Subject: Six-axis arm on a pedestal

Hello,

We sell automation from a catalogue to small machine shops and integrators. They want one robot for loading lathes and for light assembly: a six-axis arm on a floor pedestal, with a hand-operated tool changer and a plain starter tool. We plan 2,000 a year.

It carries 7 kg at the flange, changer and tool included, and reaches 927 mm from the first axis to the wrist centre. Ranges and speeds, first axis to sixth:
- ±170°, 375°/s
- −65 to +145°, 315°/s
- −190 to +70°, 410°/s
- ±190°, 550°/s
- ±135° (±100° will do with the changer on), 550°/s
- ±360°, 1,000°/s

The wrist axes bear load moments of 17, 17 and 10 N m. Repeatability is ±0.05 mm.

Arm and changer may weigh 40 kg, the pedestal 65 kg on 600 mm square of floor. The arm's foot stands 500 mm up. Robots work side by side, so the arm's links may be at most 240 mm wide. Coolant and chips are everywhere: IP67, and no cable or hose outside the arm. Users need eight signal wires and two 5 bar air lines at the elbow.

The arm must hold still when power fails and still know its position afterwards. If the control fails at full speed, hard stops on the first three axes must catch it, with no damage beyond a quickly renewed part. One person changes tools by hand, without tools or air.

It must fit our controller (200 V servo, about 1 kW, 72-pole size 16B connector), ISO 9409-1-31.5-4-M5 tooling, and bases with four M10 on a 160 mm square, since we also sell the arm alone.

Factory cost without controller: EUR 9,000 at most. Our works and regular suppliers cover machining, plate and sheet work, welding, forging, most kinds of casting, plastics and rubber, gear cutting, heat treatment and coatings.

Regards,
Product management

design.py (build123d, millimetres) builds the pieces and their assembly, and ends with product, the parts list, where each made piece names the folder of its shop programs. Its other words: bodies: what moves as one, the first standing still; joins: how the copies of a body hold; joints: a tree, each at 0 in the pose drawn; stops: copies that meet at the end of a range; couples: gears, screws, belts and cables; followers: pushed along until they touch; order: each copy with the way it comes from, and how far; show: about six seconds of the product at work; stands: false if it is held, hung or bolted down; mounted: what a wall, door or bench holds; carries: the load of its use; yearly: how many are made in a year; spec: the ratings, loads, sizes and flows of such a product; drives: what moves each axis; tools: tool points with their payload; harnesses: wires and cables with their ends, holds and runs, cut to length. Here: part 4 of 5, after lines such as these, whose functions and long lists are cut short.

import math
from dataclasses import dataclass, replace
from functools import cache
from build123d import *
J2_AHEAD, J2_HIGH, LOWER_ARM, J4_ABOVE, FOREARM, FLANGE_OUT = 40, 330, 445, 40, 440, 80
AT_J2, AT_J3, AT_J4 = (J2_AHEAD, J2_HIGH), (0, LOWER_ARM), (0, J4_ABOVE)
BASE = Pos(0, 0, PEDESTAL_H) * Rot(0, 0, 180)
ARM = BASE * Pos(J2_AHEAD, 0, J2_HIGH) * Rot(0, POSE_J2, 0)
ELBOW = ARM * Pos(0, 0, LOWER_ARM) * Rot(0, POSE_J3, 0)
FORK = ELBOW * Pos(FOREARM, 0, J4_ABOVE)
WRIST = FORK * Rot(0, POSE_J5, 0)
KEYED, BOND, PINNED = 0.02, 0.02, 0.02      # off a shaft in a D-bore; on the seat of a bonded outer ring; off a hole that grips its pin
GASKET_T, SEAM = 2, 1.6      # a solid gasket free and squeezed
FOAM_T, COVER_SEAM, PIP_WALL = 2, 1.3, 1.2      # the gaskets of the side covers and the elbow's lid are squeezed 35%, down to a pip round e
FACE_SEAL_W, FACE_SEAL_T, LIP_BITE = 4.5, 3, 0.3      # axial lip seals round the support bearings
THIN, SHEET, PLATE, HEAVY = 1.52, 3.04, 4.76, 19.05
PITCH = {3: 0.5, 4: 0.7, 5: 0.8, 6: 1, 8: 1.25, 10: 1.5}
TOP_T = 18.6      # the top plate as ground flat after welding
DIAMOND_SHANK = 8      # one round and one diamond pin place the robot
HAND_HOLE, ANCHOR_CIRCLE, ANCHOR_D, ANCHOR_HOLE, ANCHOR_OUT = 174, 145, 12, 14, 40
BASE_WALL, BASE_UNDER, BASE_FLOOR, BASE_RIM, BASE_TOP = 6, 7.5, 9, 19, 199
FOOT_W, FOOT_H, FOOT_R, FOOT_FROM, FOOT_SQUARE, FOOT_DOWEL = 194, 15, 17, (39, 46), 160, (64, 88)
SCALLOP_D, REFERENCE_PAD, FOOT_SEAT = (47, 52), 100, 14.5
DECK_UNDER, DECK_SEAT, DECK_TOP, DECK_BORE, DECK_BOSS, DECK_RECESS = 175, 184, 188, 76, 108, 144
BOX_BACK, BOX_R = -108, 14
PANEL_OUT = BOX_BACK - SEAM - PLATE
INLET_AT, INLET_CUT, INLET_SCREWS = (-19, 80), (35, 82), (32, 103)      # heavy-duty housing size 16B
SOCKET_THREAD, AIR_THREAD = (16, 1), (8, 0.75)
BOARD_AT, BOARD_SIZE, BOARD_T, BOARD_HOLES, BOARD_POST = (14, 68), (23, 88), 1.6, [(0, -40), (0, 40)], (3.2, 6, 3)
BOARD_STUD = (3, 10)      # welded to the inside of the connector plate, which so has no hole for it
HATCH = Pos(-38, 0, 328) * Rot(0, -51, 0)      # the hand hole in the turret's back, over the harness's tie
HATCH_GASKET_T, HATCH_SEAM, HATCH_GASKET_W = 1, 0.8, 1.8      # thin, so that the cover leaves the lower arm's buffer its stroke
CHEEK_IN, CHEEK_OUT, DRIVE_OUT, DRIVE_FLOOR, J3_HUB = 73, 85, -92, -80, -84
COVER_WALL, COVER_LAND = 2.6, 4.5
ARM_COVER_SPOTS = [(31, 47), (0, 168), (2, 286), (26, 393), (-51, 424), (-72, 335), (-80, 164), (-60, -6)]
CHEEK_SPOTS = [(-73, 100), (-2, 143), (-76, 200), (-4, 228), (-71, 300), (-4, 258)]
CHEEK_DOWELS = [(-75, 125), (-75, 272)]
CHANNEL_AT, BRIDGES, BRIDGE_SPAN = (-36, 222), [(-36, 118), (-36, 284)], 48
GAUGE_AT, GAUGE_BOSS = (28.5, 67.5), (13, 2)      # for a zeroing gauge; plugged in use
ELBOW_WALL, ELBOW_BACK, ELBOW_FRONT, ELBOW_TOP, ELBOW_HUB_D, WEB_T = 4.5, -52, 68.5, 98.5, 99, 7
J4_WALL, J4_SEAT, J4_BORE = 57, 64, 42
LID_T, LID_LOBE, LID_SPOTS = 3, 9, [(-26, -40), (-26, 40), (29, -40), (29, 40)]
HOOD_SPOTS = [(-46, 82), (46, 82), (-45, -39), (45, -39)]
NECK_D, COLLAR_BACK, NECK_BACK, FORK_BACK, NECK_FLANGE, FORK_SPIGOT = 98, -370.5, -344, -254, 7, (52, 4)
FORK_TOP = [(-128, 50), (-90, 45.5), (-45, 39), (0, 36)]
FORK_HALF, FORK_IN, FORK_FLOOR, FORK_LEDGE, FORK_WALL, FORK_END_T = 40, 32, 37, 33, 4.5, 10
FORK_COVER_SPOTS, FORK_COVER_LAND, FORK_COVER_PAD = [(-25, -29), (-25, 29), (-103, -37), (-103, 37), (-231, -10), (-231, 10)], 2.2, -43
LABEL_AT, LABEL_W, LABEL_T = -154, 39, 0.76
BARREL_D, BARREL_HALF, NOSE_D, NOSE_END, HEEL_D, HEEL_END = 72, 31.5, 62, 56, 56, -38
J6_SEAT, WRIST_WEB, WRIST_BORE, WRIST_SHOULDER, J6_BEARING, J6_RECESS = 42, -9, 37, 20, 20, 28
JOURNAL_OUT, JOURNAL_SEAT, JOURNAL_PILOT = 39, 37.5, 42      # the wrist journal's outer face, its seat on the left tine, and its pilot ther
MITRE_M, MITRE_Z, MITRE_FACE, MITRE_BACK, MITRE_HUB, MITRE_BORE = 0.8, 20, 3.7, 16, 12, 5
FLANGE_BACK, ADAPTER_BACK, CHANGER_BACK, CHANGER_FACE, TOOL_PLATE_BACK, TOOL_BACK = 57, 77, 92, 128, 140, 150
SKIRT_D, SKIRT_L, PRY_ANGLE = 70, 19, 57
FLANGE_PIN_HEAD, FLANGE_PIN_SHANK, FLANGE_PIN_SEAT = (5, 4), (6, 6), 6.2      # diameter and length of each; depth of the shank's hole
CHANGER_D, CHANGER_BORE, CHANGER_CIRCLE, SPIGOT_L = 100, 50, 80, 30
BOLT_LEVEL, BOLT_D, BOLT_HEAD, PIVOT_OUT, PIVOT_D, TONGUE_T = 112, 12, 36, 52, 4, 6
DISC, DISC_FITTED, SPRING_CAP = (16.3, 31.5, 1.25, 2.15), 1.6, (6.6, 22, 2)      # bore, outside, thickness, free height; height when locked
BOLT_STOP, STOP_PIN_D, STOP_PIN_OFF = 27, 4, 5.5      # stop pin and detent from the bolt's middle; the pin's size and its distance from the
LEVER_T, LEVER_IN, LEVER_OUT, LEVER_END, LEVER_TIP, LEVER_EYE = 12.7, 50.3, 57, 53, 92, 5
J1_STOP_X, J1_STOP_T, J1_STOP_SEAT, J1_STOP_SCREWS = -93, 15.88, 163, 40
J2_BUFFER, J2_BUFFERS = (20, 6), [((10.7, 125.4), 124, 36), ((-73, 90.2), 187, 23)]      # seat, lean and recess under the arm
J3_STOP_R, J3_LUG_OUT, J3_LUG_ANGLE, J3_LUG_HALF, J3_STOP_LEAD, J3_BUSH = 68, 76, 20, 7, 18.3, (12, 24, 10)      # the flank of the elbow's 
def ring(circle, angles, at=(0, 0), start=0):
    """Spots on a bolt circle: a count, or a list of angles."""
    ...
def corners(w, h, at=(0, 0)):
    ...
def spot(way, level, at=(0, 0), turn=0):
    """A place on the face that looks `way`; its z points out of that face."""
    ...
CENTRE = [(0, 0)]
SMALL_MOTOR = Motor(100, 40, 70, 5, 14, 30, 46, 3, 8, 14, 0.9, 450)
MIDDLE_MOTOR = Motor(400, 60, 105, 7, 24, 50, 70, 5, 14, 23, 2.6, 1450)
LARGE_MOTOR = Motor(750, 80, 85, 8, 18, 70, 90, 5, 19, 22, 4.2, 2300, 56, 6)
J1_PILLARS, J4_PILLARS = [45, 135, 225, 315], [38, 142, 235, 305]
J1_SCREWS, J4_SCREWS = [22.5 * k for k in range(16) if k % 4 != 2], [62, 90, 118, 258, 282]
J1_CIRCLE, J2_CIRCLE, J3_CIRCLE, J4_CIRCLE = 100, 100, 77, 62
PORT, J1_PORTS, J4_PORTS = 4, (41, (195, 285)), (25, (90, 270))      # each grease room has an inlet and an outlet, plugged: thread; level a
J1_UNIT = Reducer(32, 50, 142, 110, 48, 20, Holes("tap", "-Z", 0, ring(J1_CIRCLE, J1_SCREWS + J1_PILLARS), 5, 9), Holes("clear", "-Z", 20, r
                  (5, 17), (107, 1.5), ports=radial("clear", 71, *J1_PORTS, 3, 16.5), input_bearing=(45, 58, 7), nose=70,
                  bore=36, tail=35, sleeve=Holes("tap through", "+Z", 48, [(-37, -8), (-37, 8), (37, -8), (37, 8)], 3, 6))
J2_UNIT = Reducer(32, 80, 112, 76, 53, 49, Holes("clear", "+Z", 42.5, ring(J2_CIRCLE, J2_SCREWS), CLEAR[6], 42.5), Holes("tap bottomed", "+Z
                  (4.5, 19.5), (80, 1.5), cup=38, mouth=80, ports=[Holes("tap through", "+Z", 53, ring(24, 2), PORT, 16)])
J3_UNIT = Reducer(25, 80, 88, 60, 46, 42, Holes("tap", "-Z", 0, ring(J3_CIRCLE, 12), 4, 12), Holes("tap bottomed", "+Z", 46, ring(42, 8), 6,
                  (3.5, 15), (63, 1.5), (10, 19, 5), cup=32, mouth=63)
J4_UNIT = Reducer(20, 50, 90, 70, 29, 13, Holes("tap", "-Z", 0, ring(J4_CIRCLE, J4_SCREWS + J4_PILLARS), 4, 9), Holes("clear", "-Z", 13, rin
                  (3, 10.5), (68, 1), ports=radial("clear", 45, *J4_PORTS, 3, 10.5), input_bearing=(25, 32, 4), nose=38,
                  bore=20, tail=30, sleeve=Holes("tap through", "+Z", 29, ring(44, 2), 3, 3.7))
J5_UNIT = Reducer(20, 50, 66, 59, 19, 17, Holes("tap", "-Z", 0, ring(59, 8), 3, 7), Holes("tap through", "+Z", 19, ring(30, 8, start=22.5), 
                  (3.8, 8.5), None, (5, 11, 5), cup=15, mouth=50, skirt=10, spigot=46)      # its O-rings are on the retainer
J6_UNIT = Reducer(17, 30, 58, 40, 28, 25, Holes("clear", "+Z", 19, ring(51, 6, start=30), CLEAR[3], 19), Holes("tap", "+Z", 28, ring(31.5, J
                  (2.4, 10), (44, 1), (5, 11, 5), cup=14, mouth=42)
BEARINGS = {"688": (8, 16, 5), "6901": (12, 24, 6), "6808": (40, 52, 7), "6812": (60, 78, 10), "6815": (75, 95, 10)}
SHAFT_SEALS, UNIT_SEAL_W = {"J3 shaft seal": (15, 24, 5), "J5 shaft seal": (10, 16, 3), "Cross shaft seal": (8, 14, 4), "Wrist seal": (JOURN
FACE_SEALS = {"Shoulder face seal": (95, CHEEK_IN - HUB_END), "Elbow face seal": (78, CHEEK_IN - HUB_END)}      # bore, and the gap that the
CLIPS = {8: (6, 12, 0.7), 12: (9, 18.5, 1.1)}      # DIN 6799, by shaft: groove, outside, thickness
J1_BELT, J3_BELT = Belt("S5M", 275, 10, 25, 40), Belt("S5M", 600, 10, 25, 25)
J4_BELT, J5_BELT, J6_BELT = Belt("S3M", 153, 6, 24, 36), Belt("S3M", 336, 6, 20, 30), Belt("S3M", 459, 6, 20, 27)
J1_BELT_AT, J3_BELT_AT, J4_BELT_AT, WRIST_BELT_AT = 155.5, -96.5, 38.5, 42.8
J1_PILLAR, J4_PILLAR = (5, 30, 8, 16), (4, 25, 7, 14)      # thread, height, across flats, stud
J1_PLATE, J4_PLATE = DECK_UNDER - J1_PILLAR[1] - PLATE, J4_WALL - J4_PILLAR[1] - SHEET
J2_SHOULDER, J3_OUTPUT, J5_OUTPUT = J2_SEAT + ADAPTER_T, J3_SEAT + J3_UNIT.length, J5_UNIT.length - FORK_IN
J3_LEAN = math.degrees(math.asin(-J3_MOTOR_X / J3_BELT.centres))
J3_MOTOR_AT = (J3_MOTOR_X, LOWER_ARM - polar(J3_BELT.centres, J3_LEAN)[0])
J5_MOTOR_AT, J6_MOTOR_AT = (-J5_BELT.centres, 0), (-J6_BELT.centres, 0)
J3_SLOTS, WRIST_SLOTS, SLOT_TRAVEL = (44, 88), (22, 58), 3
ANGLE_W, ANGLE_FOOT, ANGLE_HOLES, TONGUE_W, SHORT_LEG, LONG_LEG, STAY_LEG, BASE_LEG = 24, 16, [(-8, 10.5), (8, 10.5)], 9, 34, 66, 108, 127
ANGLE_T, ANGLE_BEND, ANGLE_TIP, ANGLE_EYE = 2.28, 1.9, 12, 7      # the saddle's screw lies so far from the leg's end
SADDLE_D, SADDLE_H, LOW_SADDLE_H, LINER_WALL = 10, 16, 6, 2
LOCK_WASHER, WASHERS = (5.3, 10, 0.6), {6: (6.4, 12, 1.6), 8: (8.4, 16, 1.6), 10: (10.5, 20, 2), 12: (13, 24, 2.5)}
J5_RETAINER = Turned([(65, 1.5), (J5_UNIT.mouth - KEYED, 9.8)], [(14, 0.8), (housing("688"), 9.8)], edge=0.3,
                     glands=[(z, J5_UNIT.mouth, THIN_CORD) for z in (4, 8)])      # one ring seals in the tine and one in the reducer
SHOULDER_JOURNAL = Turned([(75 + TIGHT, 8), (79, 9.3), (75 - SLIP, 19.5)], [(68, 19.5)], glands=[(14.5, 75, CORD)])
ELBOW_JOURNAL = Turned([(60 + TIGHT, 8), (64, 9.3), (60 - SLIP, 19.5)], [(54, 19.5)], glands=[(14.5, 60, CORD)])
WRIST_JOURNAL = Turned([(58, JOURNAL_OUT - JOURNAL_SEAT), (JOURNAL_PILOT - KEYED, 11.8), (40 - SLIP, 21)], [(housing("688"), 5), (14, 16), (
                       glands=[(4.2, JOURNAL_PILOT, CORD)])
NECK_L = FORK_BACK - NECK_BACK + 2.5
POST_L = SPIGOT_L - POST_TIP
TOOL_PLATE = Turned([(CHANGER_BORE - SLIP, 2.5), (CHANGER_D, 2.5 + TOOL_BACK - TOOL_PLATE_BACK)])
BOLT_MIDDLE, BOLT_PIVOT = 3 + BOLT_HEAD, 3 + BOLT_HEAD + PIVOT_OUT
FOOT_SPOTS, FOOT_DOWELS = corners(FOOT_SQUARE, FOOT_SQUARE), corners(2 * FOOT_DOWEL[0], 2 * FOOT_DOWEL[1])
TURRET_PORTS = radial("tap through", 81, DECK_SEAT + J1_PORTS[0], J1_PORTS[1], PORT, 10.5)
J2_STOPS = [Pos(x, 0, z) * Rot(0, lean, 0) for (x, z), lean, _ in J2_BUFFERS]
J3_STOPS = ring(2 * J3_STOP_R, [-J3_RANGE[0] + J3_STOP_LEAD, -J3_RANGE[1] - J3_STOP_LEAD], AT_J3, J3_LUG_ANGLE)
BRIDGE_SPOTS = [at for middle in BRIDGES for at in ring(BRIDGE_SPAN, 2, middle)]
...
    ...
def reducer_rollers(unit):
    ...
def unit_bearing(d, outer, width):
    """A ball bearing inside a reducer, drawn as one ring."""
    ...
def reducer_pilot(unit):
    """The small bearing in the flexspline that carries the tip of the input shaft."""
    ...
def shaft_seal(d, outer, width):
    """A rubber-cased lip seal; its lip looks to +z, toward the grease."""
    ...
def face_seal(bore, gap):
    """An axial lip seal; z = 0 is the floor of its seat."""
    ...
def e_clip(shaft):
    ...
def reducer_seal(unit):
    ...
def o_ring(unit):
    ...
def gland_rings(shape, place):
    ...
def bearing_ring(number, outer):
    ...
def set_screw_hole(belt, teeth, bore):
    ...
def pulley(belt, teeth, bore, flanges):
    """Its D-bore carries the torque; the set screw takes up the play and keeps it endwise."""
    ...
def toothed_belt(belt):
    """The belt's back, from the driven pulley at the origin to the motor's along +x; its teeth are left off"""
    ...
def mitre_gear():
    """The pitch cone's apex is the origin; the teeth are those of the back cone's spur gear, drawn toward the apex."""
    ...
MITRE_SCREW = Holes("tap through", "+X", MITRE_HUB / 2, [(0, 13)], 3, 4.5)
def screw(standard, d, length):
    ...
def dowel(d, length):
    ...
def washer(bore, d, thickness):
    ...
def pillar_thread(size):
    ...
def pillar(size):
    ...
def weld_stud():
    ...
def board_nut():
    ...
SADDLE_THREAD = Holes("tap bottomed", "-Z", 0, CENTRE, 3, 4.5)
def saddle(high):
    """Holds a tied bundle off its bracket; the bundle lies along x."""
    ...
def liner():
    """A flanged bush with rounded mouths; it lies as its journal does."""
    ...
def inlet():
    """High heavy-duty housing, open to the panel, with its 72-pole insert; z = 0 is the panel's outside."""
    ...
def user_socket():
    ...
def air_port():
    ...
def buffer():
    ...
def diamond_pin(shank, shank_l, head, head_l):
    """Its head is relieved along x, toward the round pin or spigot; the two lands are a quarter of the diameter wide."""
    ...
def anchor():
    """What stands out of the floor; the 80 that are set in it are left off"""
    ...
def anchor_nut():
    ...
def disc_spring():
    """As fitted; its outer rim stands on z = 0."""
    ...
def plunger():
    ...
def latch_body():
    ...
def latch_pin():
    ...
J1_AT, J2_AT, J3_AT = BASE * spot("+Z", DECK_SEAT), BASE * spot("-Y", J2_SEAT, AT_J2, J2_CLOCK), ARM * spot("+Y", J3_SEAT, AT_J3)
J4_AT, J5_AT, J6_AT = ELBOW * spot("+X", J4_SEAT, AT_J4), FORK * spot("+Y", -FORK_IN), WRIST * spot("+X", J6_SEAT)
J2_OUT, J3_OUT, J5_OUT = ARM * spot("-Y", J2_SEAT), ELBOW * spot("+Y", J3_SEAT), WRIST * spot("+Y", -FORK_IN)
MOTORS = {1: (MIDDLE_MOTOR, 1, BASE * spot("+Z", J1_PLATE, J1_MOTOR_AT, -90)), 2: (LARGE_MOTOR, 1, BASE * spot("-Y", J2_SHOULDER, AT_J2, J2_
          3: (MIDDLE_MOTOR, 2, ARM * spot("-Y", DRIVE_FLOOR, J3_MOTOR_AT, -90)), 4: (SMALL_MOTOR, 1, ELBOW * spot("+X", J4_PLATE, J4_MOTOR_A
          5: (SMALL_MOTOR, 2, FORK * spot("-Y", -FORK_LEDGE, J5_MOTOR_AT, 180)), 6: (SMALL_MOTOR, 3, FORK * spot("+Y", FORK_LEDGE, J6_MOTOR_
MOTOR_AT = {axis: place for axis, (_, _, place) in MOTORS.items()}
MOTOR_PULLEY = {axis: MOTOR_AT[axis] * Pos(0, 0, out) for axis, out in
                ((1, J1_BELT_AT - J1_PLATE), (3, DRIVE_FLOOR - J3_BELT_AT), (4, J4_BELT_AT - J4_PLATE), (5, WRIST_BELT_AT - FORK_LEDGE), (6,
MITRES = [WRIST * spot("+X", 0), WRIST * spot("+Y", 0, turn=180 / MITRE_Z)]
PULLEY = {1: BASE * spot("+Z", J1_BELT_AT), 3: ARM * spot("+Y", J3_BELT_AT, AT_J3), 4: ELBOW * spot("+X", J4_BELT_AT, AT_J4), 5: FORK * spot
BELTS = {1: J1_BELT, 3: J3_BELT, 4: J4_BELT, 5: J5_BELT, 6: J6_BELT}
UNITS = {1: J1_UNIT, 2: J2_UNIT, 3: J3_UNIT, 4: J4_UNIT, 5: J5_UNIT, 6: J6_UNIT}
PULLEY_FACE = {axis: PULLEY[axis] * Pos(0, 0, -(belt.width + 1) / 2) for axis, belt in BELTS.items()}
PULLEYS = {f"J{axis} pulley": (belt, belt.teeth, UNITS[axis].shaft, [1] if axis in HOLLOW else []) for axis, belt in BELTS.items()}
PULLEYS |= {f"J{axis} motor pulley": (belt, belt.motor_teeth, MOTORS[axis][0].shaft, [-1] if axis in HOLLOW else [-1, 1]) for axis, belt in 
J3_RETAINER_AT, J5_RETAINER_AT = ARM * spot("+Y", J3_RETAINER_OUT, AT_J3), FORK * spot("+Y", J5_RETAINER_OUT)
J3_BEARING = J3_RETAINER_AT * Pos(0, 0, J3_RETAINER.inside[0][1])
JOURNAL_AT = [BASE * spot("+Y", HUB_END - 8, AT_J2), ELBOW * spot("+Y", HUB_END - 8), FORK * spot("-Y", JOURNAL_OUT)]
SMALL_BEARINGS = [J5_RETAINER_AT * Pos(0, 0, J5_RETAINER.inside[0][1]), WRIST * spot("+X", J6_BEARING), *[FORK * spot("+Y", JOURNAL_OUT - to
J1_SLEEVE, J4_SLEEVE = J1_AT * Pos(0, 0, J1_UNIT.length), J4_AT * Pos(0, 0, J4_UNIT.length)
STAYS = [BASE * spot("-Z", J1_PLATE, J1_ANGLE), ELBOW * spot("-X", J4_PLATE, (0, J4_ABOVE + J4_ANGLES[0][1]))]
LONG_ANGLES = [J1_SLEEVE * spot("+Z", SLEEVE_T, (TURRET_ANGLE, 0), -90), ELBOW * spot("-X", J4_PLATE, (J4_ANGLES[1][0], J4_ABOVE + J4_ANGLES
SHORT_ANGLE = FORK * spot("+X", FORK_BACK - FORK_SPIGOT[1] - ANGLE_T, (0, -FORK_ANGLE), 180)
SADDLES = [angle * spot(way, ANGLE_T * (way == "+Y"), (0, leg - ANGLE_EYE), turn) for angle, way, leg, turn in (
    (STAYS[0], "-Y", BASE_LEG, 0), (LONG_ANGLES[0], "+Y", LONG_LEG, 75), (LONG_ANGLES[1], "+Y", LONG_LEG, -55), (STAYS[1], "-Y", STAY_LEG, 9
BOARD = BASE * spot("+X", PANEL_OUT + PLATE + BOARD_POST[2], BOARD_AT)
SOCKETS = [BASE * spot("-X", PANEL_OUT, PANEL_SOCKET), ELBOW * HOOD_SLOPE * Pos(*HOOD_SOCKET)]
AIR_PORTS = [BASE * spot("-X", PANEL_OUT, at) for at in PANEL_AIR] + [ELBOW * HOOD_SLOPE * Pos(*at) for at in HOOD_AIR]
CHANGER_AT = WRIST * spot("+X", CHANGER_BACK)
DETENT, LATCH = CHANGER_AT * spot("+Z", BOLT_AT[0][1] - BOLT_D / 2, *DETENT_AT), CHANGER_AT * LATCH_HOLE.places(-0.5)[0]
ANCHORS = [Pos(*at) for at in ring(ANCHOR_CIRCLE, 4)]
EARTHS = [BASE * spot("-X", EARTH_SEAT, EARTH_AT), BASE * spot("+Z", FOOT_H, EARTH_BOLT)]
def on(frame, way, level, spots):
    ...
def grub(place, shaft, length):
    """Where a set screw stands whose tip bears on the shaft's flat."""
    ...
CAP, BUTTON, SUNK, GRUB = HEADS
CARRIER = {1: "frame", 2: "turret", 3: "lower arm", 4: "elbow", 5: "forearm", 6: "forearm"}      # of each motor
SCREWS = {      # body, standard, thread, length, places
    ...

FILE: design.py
    "J1 sleeve screw": ("turret", CAP, 3, 6, on(J1_SLEEVE, "+Z", SLEEVE_T, J1_UNIT.sleeve.spots[2:])),
    "J2 case screw": ("turret", CAP, 6, 60, [J2_AT * p for p in J2_UNIT.case.places()]),
    "J2 end screw": ("J2 rotor", CAP, LARGE_MOTOR.end_screw, 16, on(J2_AT, "+Z", J2_UNIT.wave[1], CENTRE)),
    "J2 output screw": ("lower arm", CAP, 8, 20, on(ARM, "-Y", DRIVE_OUT - WASHERS[8][2], J2_UNIT.output.spots)),
    "J3 case screw": ("lower arm", CAP, 4, 20, on(J3_RETAINER_AT, "-Z", 0, J3_UNIT.case.spots)),
    "J3 plate screw": ("lower arm", BUTTON, 5, 12, on(ARM, "-Y", DRIVE_FLOOR - PLATE, corners(*J3_SLOTS, J3_MOTOR_AT))),
    "Cheek screw": ("lower arm", CAP, 6, 20, on(ARM, "+Y", CHEEK_OUT, CHEEK_SPOTS)),
    "Arm plug": ("lower arm", GRUB, 5, 6, on(ARM, "-Y", DRIVE_OUT + 1, [GAUGE_AT])),
    "Bridge screw": ("lower arm", BUTTON, 3, 8, on(ARM, "+Y", CHEEK_OUT + THIN, BRIDGE_SPOTS)),
    "Left cover screw": ("lower arm", CAP, 4, 12, on(ARM, "+Y", CHEEK_OUT + COVER_SEAM + COVER_LAND, ARM_COVER_SPOTS)),
    "Right cover screw": ("lower arm", CAP, 4, 12, on(ARM, "-Y", DRIVE_OUT - COVER_SEAM - COVER_LAND, ARM_COVER_SPOTS)),
    "J3 output screw": ("elbow", CAP, 6, 16, on(ELBOW, "+Y", J3_OUTPUT + WEB_T - 1 + WASHERS[6][2], J3_UNIT.output.spots)),
    "J4 case screw": ("elbow", CAP, 4, 14, on(ELBOW, "-X", J4_WALL, ring(J4_CIRCLE, J4_SCREWS, AT_J4))),
    "J4 plate screw": ("elbow", BUTTON, 4, 10, on(ELBOW, "-X", J4_PLATE, ring(J4_CIRCLE, J4_PILLARS, AT_J4))),
    "Elbow angle screw": ("elbow", BUTTON, 3, 6, [p for angle in (LONG_ANGLES[1], STAYS[1]) for p in on(angle, "+Z", ANGLE_T, ANGLE_HOLES)]),
    "Lid screw": ("elbow", SUNK, 4, 10, on(ELBOW, "+Z", ELBOW_TOP + COVER_SEAM + LID_T, LID_SPOTS)),
    "Hood screw": ("elbow", CAP, 4, 12, on(ELBOW, "-X", ELBOW_BACK - SEAM - COVER_LAND, HOOD_SPOTS)),
    "J4 output screw": ("forearm", CAP, 3, 25, [J4_AT * p for p in J4_UNIT.output.places()]),
    "J4 sleeve screw": ("forearm", BUTTON, 3, 5, on(J4_SLEEVE, "+Z", SLEEVE_T, J4_UNIT.sleeve.spots)),
    "Fork screw": ("forearm", CAP, 4, 16, on(FORK, "-X", FORK_BACK - NECK_FLANGE, FORK_SPOTS)),
    "Fork angle screw": ("forearm", BUTTON, 3, 8, on(SHORT_ANGLE, "-Z", 0, ANGLE_HOLES)),
    "J5 plate screw": ("forearm", BUTTON, 3, 8, on(FORK, "-Y", -FORK_LEDGE - SHEET, corners(*WRIST_SLOTS, J5_MOTOR_AT))),
    "J6 plate screw": ("forearm", BUTTON, 3, 8, on(FORK, "+Y", FORK_LEDGE + SHEET, corners(*WRIST_SLOTS, J6_MOTOR_AT))),
    "J5 case screw": ("forearm", BUTTON, 3, 12, on(J5_RETAINER_AT, "-Z", 0, J5_UNIT.case.spots)),
    "Left fork cover screw": ("forearm", CAP, 3, 10, on(FORK, "+Y", FORK_HALF + COVER_SEAM + FORK_COVER_LAND, FORK_COVER_SPOTS)),
    "Right fork cover screw": ("forearm", CAP, 3, 10, on(FORK, "-Y", -FORK_HALF - COVER_SEAM - FORK_COVER_LAND, FORK_COVER_SPOTS)),
    "J5 output screw": ("wrist", CAP, 3, 8, on(WRIST, "+Y", WRIST_WEB, J5_UNIT.output.spots)),
    "Wrist journal screw": ("forearm", BUTTON, 3, 6, on(FORK, "+Y", JOURNAL_OUT, WRIST_JOURNAL_SPOTS)),
    "J6 case screw": ("wrist", CAP, 3, 25, [J6_AT * p for p in J6_UNIT.case.places()]),
    "Flange screw": ("flange", CAP, 3, 12, on(WRIST, "+X", FLANGE_OUT - 4.5, J6_UNIT.output.spots)),
    "Adapter screw": ("flange", CAP, 5, 14, on(WRIST, "+X", ADAPTER_BACK + 9, ISO_SPOTS)),
    "Changer screw": ("flange", CAP, 6, 35, on(WRIST, "+X", CHANGER_FACE - 9, CHANGER_SPOTS)),
    "Spring screw": ("tool", BUTTON, 6, 16, on(WRIST, "-X", CHANGER_FACE - POST_L - SPRING_CAP[2], CENTRE)),
    "Tool plate screw": ("tool", CAP, 6, 14, on(WRIST, "+X", TOOL_BACK - 6.5, TOOL_SPOTS)),
    "Tool screw": ("tool", CAP, 8, 30, on(WRIST, "+X", TOOL_BACK + 20, CENTRE)),
    "Nose gear set screw": ("J6 input", GRUB, 3, 4, grub(MITRES[0] * Pos(0, 0, 13), MITRE_BORE, 4)),
    "Cross gear set screw": ("cross shaft", GRUB, 3, 4, grub(MITRES[1] * Pos(0, 0, 13), MITRE_BORE, 4))}
for room, body, frame, ports, sunk in (("J1", "turret", BASE, TURRET_PORTS, 2), ("J2", "lower arm", J2_OUT, J2_UNIT.ports, 0), ("J3", "lower arm", J3_RETAINER_AT, J3_RETAINER_CUTS[1:], 0),
                                       ("J4", "forearm", FORK * spot("+X", COLLAR_BACK), COLLAR_PORTS, 0), ("J5", "forearm", J5_RETAINER_AT, J5_RETAINER_CUTS[1:], 0),
                                       ("J6", "wrist", WRIST, WRIST_PORTS, 1.5), ("Mitre", "forearm", JOURNAL_AT[2], [MITRE_PORTS], 0)):
    SCREWS[f"{room} grease plug"] = (body, GRUB, PORT, 4, [frame * place for port in ports for place in port.places(-sunk)])
for axis, (motor, _, place) in MOTORS.items():
    SCREWS[f"J{axis} motor screw"] = (CARRIER[axis], CAP, motor.screw, {100: 8, 400: 12, 750: 14}[motor.watts], on(place, "-Z", -motor.flange, motor.spots()))
for axis, belt in BELTS.items():
    size = (4, 6) if belt.pitch > 3 else (3, 4)
    SCREWS[f"J{axis} motor set screw"] = (f"J{axis} rotor", GRUB, *size, grub(MOTOR_PULLEY[axis], MOTORS[axis][0].shaft, size[1]))
    length = min(size[1], math.floor((belt.tip(belt.teeth) - UNITS[axis].shaft) / 2 - belt.groove[1]))      # it ends 0.5 or more under the grooves' floor
    SCREWS[f"J{axis} pulley set screw"] = ("cross shaft" if axis == 6 else f"J{axis} input", GRUB, size[0], length, grub(PULLEY[axis], UNITS[axis].shaft, length))


def copies(shape, places):
    return [place * shape for place in places]


def screws(name):
    _, standard, d, length, places = SCREWS[name]
    return copies(screw(standard, d, length), places)


def motors(part, kind):
    return copies(part(kind), [place for motor, _, place in MOTORS.values() if motor is kind])


def input_bearings(unit, place):
    width = unit.input_bearing[2]
    return copies(unit_bearing(*unit.input_bearing), [place * Pos(0, 0, top - width) for top in (0, unit.lid - UNIT_SEAL_W)])


def input_seals(unit, place):
    d, outer, width = unit.input_bearing
    return copies(shaft_seal(d, outer, UNIT_SEAL_W), [place * spot("+Z", -width - UNIT_SEAL_W), place * spot("-Z", unit.lid)])


SQUEEZE = (GASKET_T - SEAM) / 2

if __name__ == "__main__":
    assembly = Compound(children=[
        Location() * make_floor_plate(),  # Floor plate-1
        *copies(make_column_shell(), [Pos(0, 0, HEAVY) * Rot(0, 0, turn) for turn in (-45, 135)]),  # Column shell
        BASE * Pos(0, 0, -TOP_T) * make_top_plate(),  # Top plate-1
        BASE * make_base(),  # Base-1
        BASE * Pos(0, 0, BASE_FLOOR - SEAM - SHEET) * make_floor_cover(),  # Floor cover-1
        BASE * Pos(0, 0, BASE_FLOOR - SEAM - SQUEEZE) * make_floor_gasket(),  # Floor gasket-1
        BASE * spot("+X", PANEL_OUT) * make_connector_plate(),  # Connector plate-1
        BASE * spot("+X", BOX_BACK - SEAM - SQUEEZE) * make_connector_gasket(),  # Connector gasket-1
        BOARD * make_battery_board(),  # Battery board-1
        BASE * spot("+X", J1_STOP_X - J1_STOP_T / 2, (0, J1_STOP_SEAT)) * make_j1_stop(),  # J1 stop-1
        BASE * make_turret(),  # Turret-1
        BASE * HATCH * Pos(0, 0, HATCH_SEAM) * make_turret_cover(),  # Turret cover-1
        BASE * HATCH * Pos(0, 0, (HATCH_SEAM - HATCH_GASKET_T) / 2) * make_turret_gasket(),  # Turret gasket-1
        MOTOR_AT[2] * make_j2_adapter(),  # J2 motor adapter-1
        JOURNAL_AT[0] * make_shoulder_journal(),  # Shoulder journal-1
        ARM * make_lower_arm(),  # Lower arm-1
        ARM * make_support_cheek(),  # Support cheek-1
        ARM * make_left_arm_cover(),  # Left arm cover-1
        ARM * make_right_arm_cover(),  # Right arm cover-1
        *copies(make_arm_gasket(), [ARM * spot("-Y", y) for y in (CHEEK_OUT + FOAM_T, DRIVE_OUT)]),  # Arm gasket
        ELBOW * make_elbow_housing(),  # Elbow housing-1
        JOURNAL_AT[1] * make_elbow_journal(),  # Elbow journal-1
        ELBOW * Pos(0, 0, ELBOW_TOP + COVER_SEAM) * make_elbow_lid(),  # Elbow lid-1
        ELBOW * Pos(0, 0, ELBOW_TOP) * make_lid_gasket(),  # Lid gasket-1
        ELBOW * make_elbow_hood(),  # Elbow hood-1
        ELBOW * spot("+X", ELBOW_BACK - SEAM - SQUEEZE) * make_hood_gasket(),  # Hood gasket-1
        FORK * spot("+X", COLLAR_BACK) * make_collar(),  # Forearm collar-1
        FORK * spot("+X", FORK_BACK - NECK_L) * make_neck(),  # Forearm neck-1
        FORK * make_fork(),  # Fork-1
        *copies(make_fork_cover(), [FORK, FORK * Rot(180, 0, 0)]),  # Fork cover
        *copies(make_fork_gasket(), [FORK * spot("-Y", y) for y in (FORK_HALF + FOAM_T, -FORK_HALF)]),  # Fork gasket
        FORK * Pos(LABEL_AT, 0, FORK_TOP[0][1] - LABEL_T) * make_label_plate(),  # Label plate-1
        WRIST * make_wrist_body(),  # Wrist body-1
        JOURNAL_AT[2] * make_wrist_journal(),  # Wrist journal-1
        WRIST * spot("+X", FLANGE_BACK) * make_flange(),  # Flange-1
        WRIST * spot("+X", ADAPTER_BACK - SKIRT_L) * make_adapter(),  # Changer adapter-1
        CHANGER_AT * make_changer_body(),  # Changer body-1
        CHANGER_AT * spot("-Y", BOLT_MIDDLE, BOLT_AT[0]) * make_cross_bolt(),  # Cross bolt-1
        WRIST * spot("+X", BOLT_LEVEL - LEVER_T / 2) * make_lever(),  # Lever-1
        WRIST * spot("+X", CHANGER_FACE - POST_L) * make_tool_half(),  # Changer tool half-1
        WRIST * spot("+X", CHANGER_FACE - SPIGOT_L) * make_draw_ring(),  # Draw ring-1
        WRIST * spot("+X", TOOL_BACK - TOOL_PLATE.length) * make_tool_plate(),  # Tool plate-1
        WRIST * spot("+X", TOOL_BACK) * make_tool_piece(),  # Tool piece-1
        BASE * spot("+Z", J1_PLATE) * make_j1_motor_plate(),  # J1 motor plate-1
        ARM * spot("-Y", DRIVE_FLOOR, J3_MOTOR_AT) * make_j3_motor_plate(),  # J3 motor plate-1
        ELBOW * spot("+X", J4_PLATE, AT_J4) * make_j4_motor_plate(),  # J4 motor plate-1
        *copies(make_wrist_motor_plate(), [MOTOR_AT[5], MOTOR_AT[6]]),  # Wrist motor plate
        PULLEY_FACE[3] * make_j3_shaft(),  # J3 input shaft-1
        PULLEY_FACE[5] * make_j5_shaft(),  # J5 input shaft-1
        MITRES[0] * Pos(0, 0, MITRE_BACK - 10) * make_j6_shaft(),  # J6 input shaft-1
        MITRES[1] * Pos(0, 0, MITRE_BACK - 10) * make_cross_shaft(),  # Cross shaft-1
        J3_RETAINER_AT * make_j3_retainer(),  # J3 bearing retainer-1
        J5_RETAINER_AT * make_j5_retainer(),  # J5 bearing retainer-1
        J1_SLEEVE * make_j1_sleeve(),  # J1 cable sleeve-1
        J4_SLEEVE * make_j4_sleeve(),  # J4 cable sleeve-1
        *copies(make_long_harness_angle(), LONG_ANGLES),  # Long harness angle
        SHORT_ANGLE * make_short_harness_angle(),  # Short harness angle-1
        STAYS[0] * make_base_harness_stay(),  # Base harness stay-1
        STAYS[1] * make_harness_stay(),  # Harness stay-1
        *copies(make_harness_bridge(), [ARM * spot("+Y", CHEEK_OUT, at, turn) for at, turn in zip(BRIDGES, (180, 0))]),  # Harness bridge
        *motors(motor_stator, SMALL_MOTOR),  # Servo 100 W stator
        *motors(motor_rotor, SMALL_MOTOR),  # Servo 100 W rotor
        *motors(motor_brake, SMALL_MOTOR),  # Servo 100 W brake
        *motors(motor_encoder, SMALL_MOTOR),  # Servo 100 W encoder
        *motors(motor_stator, MIDDLE_MOTOR),  # Servo 400 W stator
        *motors(motor_rotor, MIDDLE_MOTOR),  # Servo 400 W rotor
        *motors(motor_brake, MIDDLE_MOTOR),  # Servo 400 W brake
        *motors(motor_encoder, MIDDLE_MOTOR),  # Servo 400 W encoder
        *motors(motor_stator, LARGE_MOTOR),  # Servo 750 W stator
        *motors(motor_rotor, LARGE_MOTOR),  # Servo 750 W rotor
        *motors(motor_brake, LARGE_MOTOR),  # Servo 750 W brake
        *motors(motor_encoder, LARGE_MOTOR),  # Servo 750 W encoder
        J1_AT * reducer_case(J1_UNIT),  # J1 circular spline-1
        J1_AT * reducer_output(J1_UNIT),  # J1 flexspline-1
        J1_AT * reducer_input(J1_UNIT),  # J1 wave generator-1
        J1_AT * reducer_rollers(J1_UNIT),  # J1 crossed rollers-1
        J1_AT * reducer_seal(J1_UNIT),  # J1 lip seal-1
        *input_bearings(J1_UNIT, J1_AT),  # J1 input bearing
        *input_seals(J1_UNIT, J1_AT),  # J1 input seal
        J1_AT * o_ring(J1_UNIT),  # J1 O-ring-1
        J2_AT * reducer_case(J2_UNIT),  # J2 circular spline-1
        J2_OUT * reducer_output(J2_UNIT),  # J2 flexspline-1
        J2_AT * reducer_input(J2_UNIT),  # J2 wave generator-1
        J2_AT * reducer_rollers(J2_UNIT),  # J2 crossed rollers-1
        J2_AT * reducer_seal(J2_UNIT),  # J2 lip seal-1
        J2_AT * o_ring(J2_UNIT),  # J2 O-ring-1
        J3_AT * reducer_case(J3_UNIT),  # J3 circular spline-1
        J3_OUT * reducer_output(J3_UNIT),  # J3 flexspline-1
        J3_AT * reducer_input(J3_UNIT),  # J3 wave generator-1
        J3_AT * reducer_rollers(J3_UNIT),  # J3 crossed rollers-1
        J3_AT * reducer_seal(J3_UNIT),  # J3 lip seal-1
        J3_OUT * reducer_pilot(J3_UNIT),  # J3 pilot bearing-1
        J3_AT * o_ring(J3_UNIT),  # J3 O-ring-1
        J4_AT * reducer_case(J4_UNIT),  # J4 circular spline-1
        J4_AT * reducer_output(J4_UNIT),  # J4 flexspline-1
        J4_AT * reducer_input(J4_UNIT),  # J4 wave generator-1
        J4_AT * reducer_rollers(J4_UNIT),  # J4 crossed rollers-1
        J4_AT * reducer_seal(J4_UNIT),  # J4 lip seal-1
        *input_bearings(J4_UNIT, J4_AT),  # J4 input bearing
        *input_seals(J4_UNIT, J4_AT),  # J4 input seal
        J4_AT * o_ring(J4_UNIT),  # J4 O-ring-1
        J5_AT * reducer_case(J5_UNIT),  # J5 circular spline-1
        J5_OUT * reducer_output(J5_UNIT),  # J5 flexspline-1
        J5_AT * reducer_input(J5_UNIT),  # J5 wave generator-1
        J5_AT * reducer_rollers(J5_UNIT),  # J5 crossed rollers-1
        J5_AT * reducer_seal(J5_UNIT),  # J5 lip seal-1
        J5_OUT * reducer_pilot(J5_UNIT),  # J5 pilot bearing-1
        *gland_rings(J5_RETAINER, J5_RETAINER_AT),  # J5 O-ring
        J6_AT * reducer_case(J6_UNIT),  # J6 circular spline-1
        J6_AT * reducer_output(J6_UNIT),  # J6 flexspline-1
        J6_AT * reducer_input(J6_UNIT),  # J6 wave generator-1
        J6_AT * reducer_rollers(J6_UNIT),  # J6 crossed rollers-1
        J6_AT * reducer_seal(J6_UNIT),  # J6 lip seal-1
        J6_AT * reducer_pilot(J6_UNIT),  # J6 pilot bearing-1
        J6_AT * o_ring(J6_UNIT),  # J6 O-ring-1
        MOTOR_PULLEY[1] * pulley(*PULLEYS["J1 motor pulley"]),  # J1 motor pulley-1
        PULLEY[1] * pulley(*PULLEYS["J1 pulley"]),  # J1 pulley-1
        MOTOR_PULLEY[3] * pulley(*PULLEYS["J3 motor pulley"]),  # J3 motor pulley-1
        PULLEY[3] * pulley(*PULLEYS["J3 pulley"]),  # J3 pulley-1
        MOTOR_PULLEY[4] * pulley(*PULLEYS["J4 motor pulley"]),  # J4 motor pulley-1
        PULLEY[4] * pulley(*PULLEYS["J4 pulley"]),  # J4 pulley-1
        MOTOR_PULLEY[5] * pulley(*PULLEYS["J5 motor pulley"]),  # J5 motor pulley-1
        PULLEY[5] * pulley(*PULLEYS["J5 pulley"]),  # J5 pulley-1
        MOTOR_PULLEY[6] * pulley(*PULLEYS["J6 motor pulley"]),  # J6 motor pulley-1
        PULLEY[6] * pulley(*PULLEYS["J6 pulley"]),  # J6 pulley-1
        J3_AT * Pos(0, 0, J3_UNIT.wave[1]) * e_clip(J3_UNIT.shaft),  # J3 clip-1
        J5_AT * Pos(0, 0, J5_UNIT.wave[1]) * e_clip(J5_UNIT.shaft),  # J5 clip-1
        J6_AT * Pos(0, 0, J6_UNIT.wave[1]) * e_clip(J6_UNIT.shaft),  # J6 clip-1

        J3_BEARING * Pos(0, 0, BEARINGS["6901"][2]) * shaft_seal(*SHAFT_SEALS["J3 shaft seal"]),  # J3 shaft seal-1
        SMALL_BEARINGS[0] * Pos(0, 0, BEARINGS["688"][2]) * shaft_seal(*SHAFT_SEALS["J5 shaft seal"]),  # J5 shaft seal-1
        SMALL_BEARINGS[3] * spot("-Z", -0.5) * shaft_seal(*SHAFT_SEALS["Cross shaft seal"]),  # Cross shaft seal-1
        ARM * spot("-Y", CHEEK_IN + FACE_SEAL_T) * face_seal(*FACE_SEALS["Shoulder face seal"]),  # Shoulder face seal-1
        ARM * spot("-Y", CHEEK_IN + FACE_SEAL_T, AT_J3) * face_seal(*FACE_SEALS["Elbow face seal"]),  # Elbow face seal-1
        WRIST * spot("-Y", BARREL_HALF) * shaft_seal(*SHAFT_SEALS["Wrist seal"]),  # Wrist seal-1
        PULLEY[1] * Rot(0, 0, 180) * toothed_belt(J1_BELT),  # J1 belt-1
        PULLEY[3] * Rot(0, 0, 90 + J3_LEAN) * toothed_belt(J3_BELT),  # J3 belt-1
        PULLEY[4] * Rot(0, 0, 90) * toothed_belt(J4_BELT),  # J4 belt-1
        PULLEY[5] * Rot(0, 0, 180) * toothed_belt(J5_BELT),  # J5 belt-1
        FORK * spot("+Y", WRIST_BELT_AT, turn=180) * toothed_belt(J6_BELT),  # J6 belt-1
        *copies(mitre_gear(), MITRES),  # Mitre gear
        *copies(bearing_ring("688", False), SMALL_BEARINGS),  # Bearing 688 inner ring
        *copies(bearing_ring("688", True), SMALL_BEARINGS),  # Bearing 688 outer ring
        J3_BEARING * bearing_ring("6901", False),  # Bearing 6901 inner ring-1
        J3_BEARING * bearing_ring("6901", True),  # Bearing 6901 outer ring-1
        WRIST * spot("+Y", WRIST_SHOULDER) * bearing_ring("6808", False),  # Bearing 6808 inner ring-1
        WRIST * spot("+Y", WRIST_SHOULDER) * bearing_ring("6808", True),  # Bearing 6808 outer ring-1
        ELBOW * spot("+Y", CHEEK_IN) * bearing_ring("6812", False),  # Bearing 6812 inner ring-1
        ELBOW * spot("+Y", CHEEK_IN) * bearing_ring("6812", True),  # Bearing 6812 outer ring-1
        ARM * spot("+Y", CHEEK_IN) * bearing_ring("6815", False),  # Bearing 6815 inner ring-1
        ARM * spot("+Y", CHEEK_IN) * bearing_ring("6815", True),  # Bearing 6815 outer ring-1
        *gland_rings(SHOULDER_JOURNAL, JOURNAL_AT[0]),  # Shoulder O-ring
        *gland_rings(ELBOW_JOURNAL, JOURNAL_AT[1]),  # Elbow O-ring
        *gland_rings(WRIST_JOURNAL, JOURNAL_AT[2]),  # Wrist O-ring
        *copies(pillar(J1_PILLAR), on(BASE, "-Z", DECK_UNDER, ring(J1_CIRCLE, J1_PILLARS))),  # J1 pillar
        *copies(pillar(J4_PILLAR), on(ELBOW, "-X", J4_WALL, ring(J4_CIRCLE, J4_PILLARS, AT_J4))),  # J4 pillar
        *copies(weld_stud(), on(BOARD, "+Z", -BOARD_POST[2], BOARD_HOLES)),  # Board stud
        *copies(washer(*BOARD_POST), on(BOARD, "+Z", -BOARD_POST[2], BOARD_HOLES)),  # Board standoff
        *copies(board_nut(), on(BOARD, "+Z", BOARD_T, BOARD_HOLES)),  # Board nut
        *copies(saddle(SADDLE_H), SADDLES[:4]),  # Tie saddle
        SADDLES[4] * saddle(LOW_SADDLE_H),  # Low tie saddle-1
        JOURNAL_AT[1] * liner(),  # Elbow liner-1
        BASE * spot("-X", PANEL_OUT, INLET_AT) * inlet(),  # Base inlet-1
        *copies(user_socket(), SOCKETS),  # User socket
        *copies(air_port(), AIR_PORTS),  # Air port
        *copies(buffer(), [ARM * place for place in J2_STOPS]),  # Stop pad
        *copies(dowel(J3_BUSH[0], 24), on(ARM, "+Y", J3_BUSH[2] - CHEEK_IN - 24, J3_STOPS)),  # J3 stop pin
        *copies(washer(*J3_BUSH), on(ARM, "+Y", -CHEEK_IN, J3_STOPS)),  # J3 buffer
        *copies(disc_spring(), [WRIST * spot(way, CHANGER_FACE - POST_L + DISC_FITTED) for way in ("+X", "-X")]),  # Disc spring
        WRIST * spot("-X", CHANGER_FACE - POST_L) * washer(*SPRING_CAP),  # Spring cap-1
        DETENT * plunger(),  # Catch body-1
        DETENT * Pos(0, 0, -0.82) * Solid.make_sphere(1.5),  # Catch ball-1
        LATCH * latch_body(),  # Latch body-1
        LATCH * latch_pin(),  # Latch pin-1
        *copies(dowel(STOP_PIN_D, 32), on(CHANGER_AT, "+Z", 2, STOP_PIN_AT)),  # Bolt stop pin
        *copies(anchor(), ANCHORS),  # Floor anchor
        *copies(washer(*WASHERS[ANCHOR_D]), [place * Pos(0, 0, HEAVY) for place in ANCHORS]),  # Anchor washer
        *copies(anchor_nut(), [place * Pos(0, 0, HEAVY + WASHERS[ANCHOR_D][2]) for place in ANCHORS]),  # Anchor nut
        BASE * spot("+Z", -10, FOOT_DOWELS[1]) * dowel(6, 20),  # Foot dowel-1
        BASE * spot("+Z", -10, FOOT_DOWELS[3], -math.degrees(math.atan2(FOOT_DOWEL[1], FOOT_DOWEL[0]))) * diamond_pin(DIAMOND_SHANK, 10, 6, 10),  # Diamond pin-1
        *copies(dowel(6, 16), on(ARM, "+Y", CHEEK_IN - 9, CHEEK_DOWELS)),  # Cheek dowel
        WRIST * spot("-X", FLANGE_OUT + FLANGE_PIN_SEAT, *ISO_DOWEL, 90) * diamond_pin(*FLANGE_PIN_SHANK, FLANGE_PIN_HEAD[0] - KEYED, FLANGE_PIN_HEAD[1]),  # Flange dowel-1
        *copies(dowel(6, 16), on(WRIST, "+X", CHANGER_FACE - 9.5, INDEX_AT)),  # Index pin
        *copies(dowel(PIVOT_D, 12), on(WRIST, "+X", BOLT_LEVEL - 6, [LEVER_PIVOT])),  # Lever pin
        *copies(washer(*WASHERS[10]), on(BASE, "+Z", FOOT_SEAT, FOOT_SPOTS)),  # Foot washer
        *copies(washer(*WASHERS[8]), on(ARM, "-Y", DRIVE_OUT, J2_UNIT.output.spots)),  # J2 output washer
        *copies(washer(*WASHERS[6]), on(ELBOW, "+Y", J3_OUTPUT + WEB_T - 1, J3_UNIT.output.spots)),  # J3 output washer
        *copies(washer(*LOCK_WASHER), EARTHS),  # Earth lock washer
        *screws("Foot screw"),  # Foot screw
        *screws("Floor cover screw"),  # Floor cover screw
        *screws("Connector plate screw"),  # Connector plate screw
        *screws("Inlet screw"),  # Inlet screw
        *screws("Base plug"),  # Base plug
        *screws("J1 case screw"),  # J1 case screw
        *screws("J1 plate screw"),  # J1 plate screw
        *screws("Base angle screw"),  # Base angle screw
        *screws("Earth screw"),  # Earth screw
        *screws("J1 stop screw"),  # J1 stop screw
        *screws("Turret cover screw"),  # Turret cover screw
        *screws("Saddle screw"),  # Saddle screw
        *screws("Spring screw"),  # Spring screw
        *screws("J1 output screw"),  # J1 output screw
        *screws("Turret angle screw"),  # Turret angle screw
        *screws("J1 sleeve screw"),  # J1 sleeve screw
        *screws("J2 case screw"),  # J2 case screw
        *screws("J2 end screw"),  # J2 end screw
        *screws("J2 output screw"),  # J2 output screw
        *screws("J3 case screw"),  # J3 case screw
        *screws("J3 plate screw"),  # J3 plate screw
        *screws("Cheek screw"),  # Cheek screw
        *screws("Arm plug"),  # Arm plug
        *screws("Bridge screw"),  # Bridge screw
        *screws("Left cover screw"),  # Left cover screw
        *screws("Right cover screw"),  # Right cover screw
        *screws("J3 output screw"),  # J3 output screw
        *screws("J4 case screw"),  # J4 case screw
        *screws("J4 plate screw"),  # J4 plate screw
        *screws("Elbow angle screw"),  # Elbow angle screw
        *screws("Lid screw"),  # Lid screw
        *screws("Hood screw"),  # Hood screw
        *screws("J4 output screw"),  # J4 output screw
        *screws("J4 sleeve screw"),  # J4 sleeve screw
        *screws("Fork screw"),  # Fork screw
        *screws("Fork angle screw"),  # Fork angle screw
        *screws("J5 plate screw"),  # J5 plate screw
        *screws("J6 plate screw"),  # J6 plate screw
        *screws("J5 case screw"),  # J5 case screw
        *screws("Left fork cover screw"),  # Left fork cover screw
        *screws("Right fork cover screw"),  # Right fork cover screw
        *screws("J5 output screw"),  # J5 output screw
        *screws("Wrist journal screw"),  # Wrist journal screw
        *screws("J6 case screw"),  # J6 case screw
        *screws("Flange screw"),  # Flange screw
        *screws("Adapter screw"),  # Adapter screw
        *screws("Changer screw"),  # Changer screw
        *screws("Tool plate screw"),  # Tool plate screw
        *screws("Tool screw"),  # Tool screw
        *screws("Nose gear set screw"),  # Nose gear set screw
        *screws("Cross gear set screw"),  # Cross gear set screw
        *screws("J1 motor screw"),  # J1 motor screw
        *screws("J2 motor screw"),  # J2 motor screw
        *screws("J3 motor screw"),  # J3 motor screw
        *screws("J4 motor screw"),  # J4 motor screw
        *screws("J5 motor screw"),  # J5 motor screw
        *screws("J6 motor screw"),  # J6 motor screw
        *screws("J1 motor set screw"),  # J1 motor set screw
        *screws("J1 pulley set screw"),  # J1 pulley set screw
        *screws("J3 motor set screw"),  # J3 motor set screw
        *screws("J3 pulley set screw"),  # J3 pulley set screw
        *screws("J4 motor set screw"),  # J4 motor set screw
        *screws("J4 pulley set screw"),  # J4 pulley set screw
        *screws("J5 motor set screw"),  # J5 motor set screw
        *screws("J5 pulley set screw"),  # J5 pulley set screw
        *screws("J6 motor set screw"),  # J6 motor set screw
        *screws("J6 pulley set screw"),  # J6 pulley set screw
        *screws("J1 grease plug"),  # J1 grease plug
        *screws("J2 grease plug"),  # J2 grease plug
        *screws("J3 grease plug"),  # J3 grease plug
        *screws("J4 grease plug"),  # J4 grease plug
        *screws("J5 grease plug"),  # J5 grease plug
        *screws("J6 grease plug"),  # J6 grease plug
        *screws("Mitre grease plug"),  # Mitre grease plug
    ])


# ------------------------------------------------------------------ the list of pieces
WHITE, TAUPE = "#d6d6d6 paint", "#6e665f paint"
CAST, DIE_CAST, WROUGHT, STEEL, SHAFT_STEEL = "aluminium A356", "aluminium A380", "aluminium 6061-T6", "mild steel S235", "alloy steel 42CrMo4"
MADE = [
    (STEEL, TAUPE, ["Floor plate", "Column shell", "Top plate"]),
    (CAST, WHITE, ["Base", "Turret", "Lower arm", "Support cheek", "Elbow housing", "Forearm neck", "Fork", "Wrist body"]),      # sent out for T6 between pouring and machining: the shop has no furnace for it
    (DIE_CAST, WHITE, ["Left arm cover", "Right arm cover", "Elbow lid", "Elbow hood", "Fork cover"]),
    (WROUGHT, WHITE, ["Forearm collar"]),
    ("aluminium 5052-H32", WHITE, ["Label plate"]),
    (STEEL, WHITE, ["Connector plate", "Turret cover", "J1 stop"]),
    (STEEL, "black paint", ["Floor cover"]),
    (STEEL, "zinc steel", ["J1 motor plate", "J3 motor plate", "J4 motor plate", "Wrist motor plate", "Long harness angle", "Short harness angle", "Harness stay", "Base harness stay", "Harness bridge"]),
    ("rubber NBR", "#b4b4b4 rubber", ["Floor gasket", "Connector gasket", "Turret gasket", "Hood gasket"]),
    ("foam", "#b4b4b4 rubber", ["Arm gasket", "Lid gasket", "Fork gasket"]),      # closed-cell NBR
    ("steel C45", "steel", ["J2 motor adapter"]),
    ("steel C45", "nickel", ["Shoulder journal", "Elbow journal", "Wrist journal", "Flange"]),
    (SHAFT_STEEL, "steel", ["J3 input shaft", "J5 input shaft", "J6 input shaft", "Cross shaft"]),
    (SHAFT_STEEL, "blackened steel", ["Cross bolt", "Draw ring"]),
    ("aluminium 7075-T6", "aluminium", ["J3 bearing retainer", "J5 bearing retainer"]),
    (WROUGHT, "aluminium", ["Changer adapter", "Tool plate"]),
    (WROUGHT, "#3c3c3e anodised aluminium", ["Changer body"]),
    ("aluminium 7075-T6", "#3c3c3e anodised aluminium", ["Changer tool half"]),
    (WROUGHT, "#b01216 anodised aluminium", ["Lever"]),
    ("acetal (POM)", "black plastic", ["J1 cable sleeve", "J4 cable sleeve"]),
    (WROUGHT, "#7a74b8 anodised aluminium", ["Tool piece"]),
    ("FR4", "green", ["Battery board"])]


def at(frame, x=0, y=0, z=0):
    return [round(v, 3) for v in (frame * Pos(x, y, z)).position]


def toward(frame, x=0, y=0, z=0):
    return [round(v, 6) for v in ((frame * Pos(x, y, z)).position - frame.position).normalized()]


def threads(*sets):
    return [{"male": False, "d": holes.d, "pitch": holes.pitch, "from": at(place), "to": at(place, z=-holes.depth)}
            for holes in sets if holes and holes.kind.startswith("tap") for place in holes.places()]


def stud(d, pitch, length):
    return [{"male": True, "d": d, "pitch": pitch, "from": [0, 0, 0], "to": [0, 0, -length]}]


def bought(name, finish, material, grams, tapped=()):
    return {"bought": name, "finish": finish, "material": material, "grams": round(grams, 1), **({"threads": tapped} if tapped else {})}


pieces = {name: {"folder": name.lower().replace(" ", "_"), "material": material, "finish": finish} for material, finish, names in MADE for name in names}
pieces |= {name: {"bought": f"{standard} M{d}x{length}", "finish": "steel" if "fork cover" in name else "blackened steel"} for name, (_, standard, d, length, _) in SCREWS.items()}
for motor in (SMALL_MOTOR, MIDDLE_MOTOR, LARGE_MOTOR):
    brake = 0.11 if motor.brake_d else 0.2
    for part, finish, share in (("stator", "black paint", 0.78 - brake), ("rotor", "steel", 0.2), ("brake", "dark grey paint", brake), ("encoder", "black plastic", 0.02)):
        pieces[f"Servo {motor.watts} W {part}"] = bought(f"AC servo motor 200 V {motor.watts} W, 7000 rpm at most, frame {motor.frame}, with shaft seal, 24 V brake and absolute encoder", finish, "steel", share * motor.grams,
                                                         threads(part == "rotor" and motor.end_thread))
for axis, unit in UNITS.items():
    output = 0.25 if unit.cup > unit.size else 0.38
    pieces |= {f"J{axis} circular spline": bought(unit.name, "steel", "steel", (0.81 - output) * unit.grams, threads(unit.case)),
               f"J{axis} flexspline": bought(unit.name, "blackened steel", "steel", output * unit.grams, threads(unit.output, unit.sleeve, *unit.ports)),
               f"J{axis} wave generator": bought(unit.name, "chrome", "steel", 0.17 * unit.grams),
               f"J{axis} crossed rollers": bought(unit.name, "chrome", "steel", 0.012 * unit.grams),
               f"J{axis} lip seal": bought(unit.name, "black rubber", "rubber NBR", 0.003 * unit.grams)}
    if unit.pilot_bearing:
        pieces[f"J{axis} pilot bearing"] = bought(unit.name, "chrome", "steel", 0.005 * unit.grams)
        pieces[f"J{axis} clip"] = {"bought": f"DIN6799 {CLIPS[unit.shaft][0]}"}
    if unit.input_bearing:
        pieces[f"J{axis} input bearing"] = bought(unit.name, "chrome", "steel", 0.01 * unit.grams)
        pieces[f"J{axis} input seal"] = bought(unit.name, "black rubber", "rubber NBR", 0.002 * unit.grams)
    if unit.o_ring:
        pieces[f"J{axis} O-ring"] = {"bought": "ORING {}x{}".format(*unit.o_ring)}
for axis, belt in BELTS.items():
    pieces[f"J{axis} belt"] = bought(f"toothed belt {belt.width} {belt.kind}/{belt.length}", "black rubber", "rubber", 0.0024 * belt.width * belt.length)
for name, (belt, teeth, bore, flanges) in PULLEYS.items():
    pieces[name] = bought(f"timing pulley {teeth} {belt.kind}, D-bore {bore}, {('no flange', 'one flange', 'two flanges')[len(flanges)]}", "aluminium", "aluminium",
                          0.0021 * (belt.tip(teeth) ** 2 - bore ** 2) * (belt.width + len(flanges)), threads(set_screw_hole(belt, teeth, bore)))
for name, sizes in SHAFT_SEALS.items():
    pieces[name] = bought("radial shaft seal {} x {} x {}, NBR".format(*sizes), "black rubber", "rubber NBR", sizes[1] / 10)
for name, (bore, _) in FACE_SEALS.items():
    pieces[name] = bought(f"axial lip seal {bore} x {bore + 2 * FACE_SEAL_W:g}, NBR", "black rubber", "rubber NBR", bore / 20)
for number, sizes in BEARINGS.items():
    grams = {"688": 4, "6901": 11, "6808": 33, "6812": 104, "6815": 149}[number]
    kind = "2RS C3" if number in ("688", "6901") else "2RS"      # a ring that is pressed on takes up some of the play
    for part in ("inner", "outer"):
        pieces[f"Bearing {number} {part} ring"] = bought("sealed ball bearing {}-{}, {} x {} x {}".format(number, kind, *sizes), "steel", "steel", grams / 2)
for name, size, grams in (("J1 pillar", J1_PILLAR, 14), ("J4 pillar", J4_PILLAR, 9)):
    pieces[name] = bought(f"hexagon spacer M{size[0]} x {size[1]}, male-female", "zinc steel", "steel", grams, threads(pillar_thread(size)) + stud(size[0], PITCH[size[0]], size[3]))
for name, shape in (("Shoulder", SHOULDER_JOURNAL), ("Elbow", ELBOW_JOURNAL), ("Wrist", WRIST_JOURNAL), ("J5", J5_RETAINER)):
    _, sealed, cord = shape.glands[0]
    pieces[f"{name} O-ring"] = {"bought": f"ORING {sealed - 2 * cord:g}x{cord}"}
pieces |= {
    "Mitre gear": bought(f"mitre gear, module {MITRE_M}, {MITRE_Z} teeth, D-bore {MITRE_BORE}, hardened", "steel", "steel", 8, threads(MITRE_SCREW)),
    "Board stud": bought("weld stud ISO 13918 PT M{}x{}".format(*BOARD_STUD), "copper", "steel", 0.6, [{"male": True, "d": 3, "pitch": PITCH[3], "from": [0, 0, 1], "to": [0, 0, BOARD_STUD[1]]}]),
    "Board standoff": bought("round spacer {} x {} x {}".format(*BOARD_POST), "nickel", "brass", 0.5), "Board nut": {"bought": "ISO4032 M3"},
    **{name: bought(f"round cable tie saddle {SADDLE_D} x {high}, with M3 insert", "black plastic", "PA6", 0.1 * high, threads(SADDLE_THREAD)) for name, high in (("Tie saddle", SADDLE_H), ("Low tie saddle", LOW_SADDLE_H))},
    "Elbow liner": bought("flanged plastic bush 50 x 54", "white plastic", "acetal (POM)", 11),
    "Disc spring": bought("disc spring DIN 2093 B{1}, {1} x {0} x {2}, {3} high when free".format(*DISC), "blackened steel", "spring steel", 5.6),
    "Spring cap": bought("large washer ISO 7094 M6", "zinc steel", "steel", 5.4),
    "Base inlet": bought("heavy-duty connector size 16B, 72 poles and earth, 250 V 10 A, high panel housing with its gasket", "#b9bcbe paint", "aluminium", 340),
    "User socket": bought("panel socket 8 poles 30 V 2 A, M16x1, with cap and a DF11 header behind", "#a8a8a8 plastic", "zinc", 26, stud(*SOCKET_THREAD, 10)),
    "Air port": bought("bulkhead push-in fitting for 4 mm hose, M8x0.75", "nickel", "brass", 5, stud(*AIR_THREAD, 12)),
    "Stop pad": bought("polyurethane buffer {} x {}, 95 Shore A, with M6 stud".format(*J2_BUFFER), "#c8c8c8 rubber", "TPU", 6, stud(6, PITCH[6], 10)),
    "J3 buffer": bought("polyurethane bush {} x {} x {}, 95 Shore A".format(*J3_BUSH), "#c8c8c8 rubber", "TPU", 4),
    "Catch body": bought("spring ball plunger M5 x 12, 20 N", "steel", "steel", 1.3, stud(5, PITCH[5], 12)),
    "Catch ball": bought("spring ball plunger M5 x 12, 20 N", "chrome", "steel", 0.1),
    **{f"Latch {part}": bought("press-in spring pin plunger 10 x 14, pin 8, stroke 3, 8 N", finish, "stainless steel", 3) for part, finish in (("body", "steel"), ("pin", "#b01216 paint"))},
    "Floor anchor": bought("wedge anchor M12", "zinc steel", "steel", 34, [{"male": True, "d": ANCHOR_D, "pitch": 1.75, "from": [0, 0, 0], "to": [0, 0, ANCHOR_OUT]}]),
    "Anchor washer": {"bought": "ISO7089 M12"}, "Anchor nut": {"bought": "ISO4032 M12"}, "Diamond pin": bought("diamond locating pin, head 6, shank 8 m6, hardened and ground", "steel", "steel", 5.5),
    "Foot dowel": {"bought": "ISO2338 6x20"}, "Cheek dowel": {"bought": "ISO2338 6x16"},
    "Flange dowel": bought("diamond locating pin, head 5 f7, shank 6 m6, hardened and ground", "steel", "steel", 1.7),
    "J3 stop pin": {"bought": "ISO2338 12x24"}, "Bolt stop pin": {"bought": "ISO2338 4x32"},
    "Index pin": {"bought": "ISO2338 6x16"}, "Lever pin": {"bought": "ISO2338 4x12"},
    "Foot washer": {"bought": "ISO7089 M10"}, "J2 output washer": {"bought": "ISO7089 M8"}, "J3 output washer": {"bought": "ISO7089 M6"},
    "Earth lock washer": bought("serrated lock washer DIN 6798 A5.3", "zinc steel", "steel", 0.2)}


# ------------------------------------------------------------------ bodies and joints
def named(*names):
    """Copies by name: a screw's name stands for all its copies, any other name without a number for the first."""
    return [copy for name in names for copy in ([name] if name.rpartition("-")[2].isdigit() else several(name, len(SCREWS[name][4]) if name in SCREWS else 1))]


def several(name, count):
    return [f"{name}-{k + 1}" for k in range(count)]


def servo(axis, *parts):
    motor, copy, _ = MOTORS[axis]
    return [f"Servo {motor.watts} W {part}-{copy}" for part in parts or ("stator", "rotor", "brake", "encoder")]
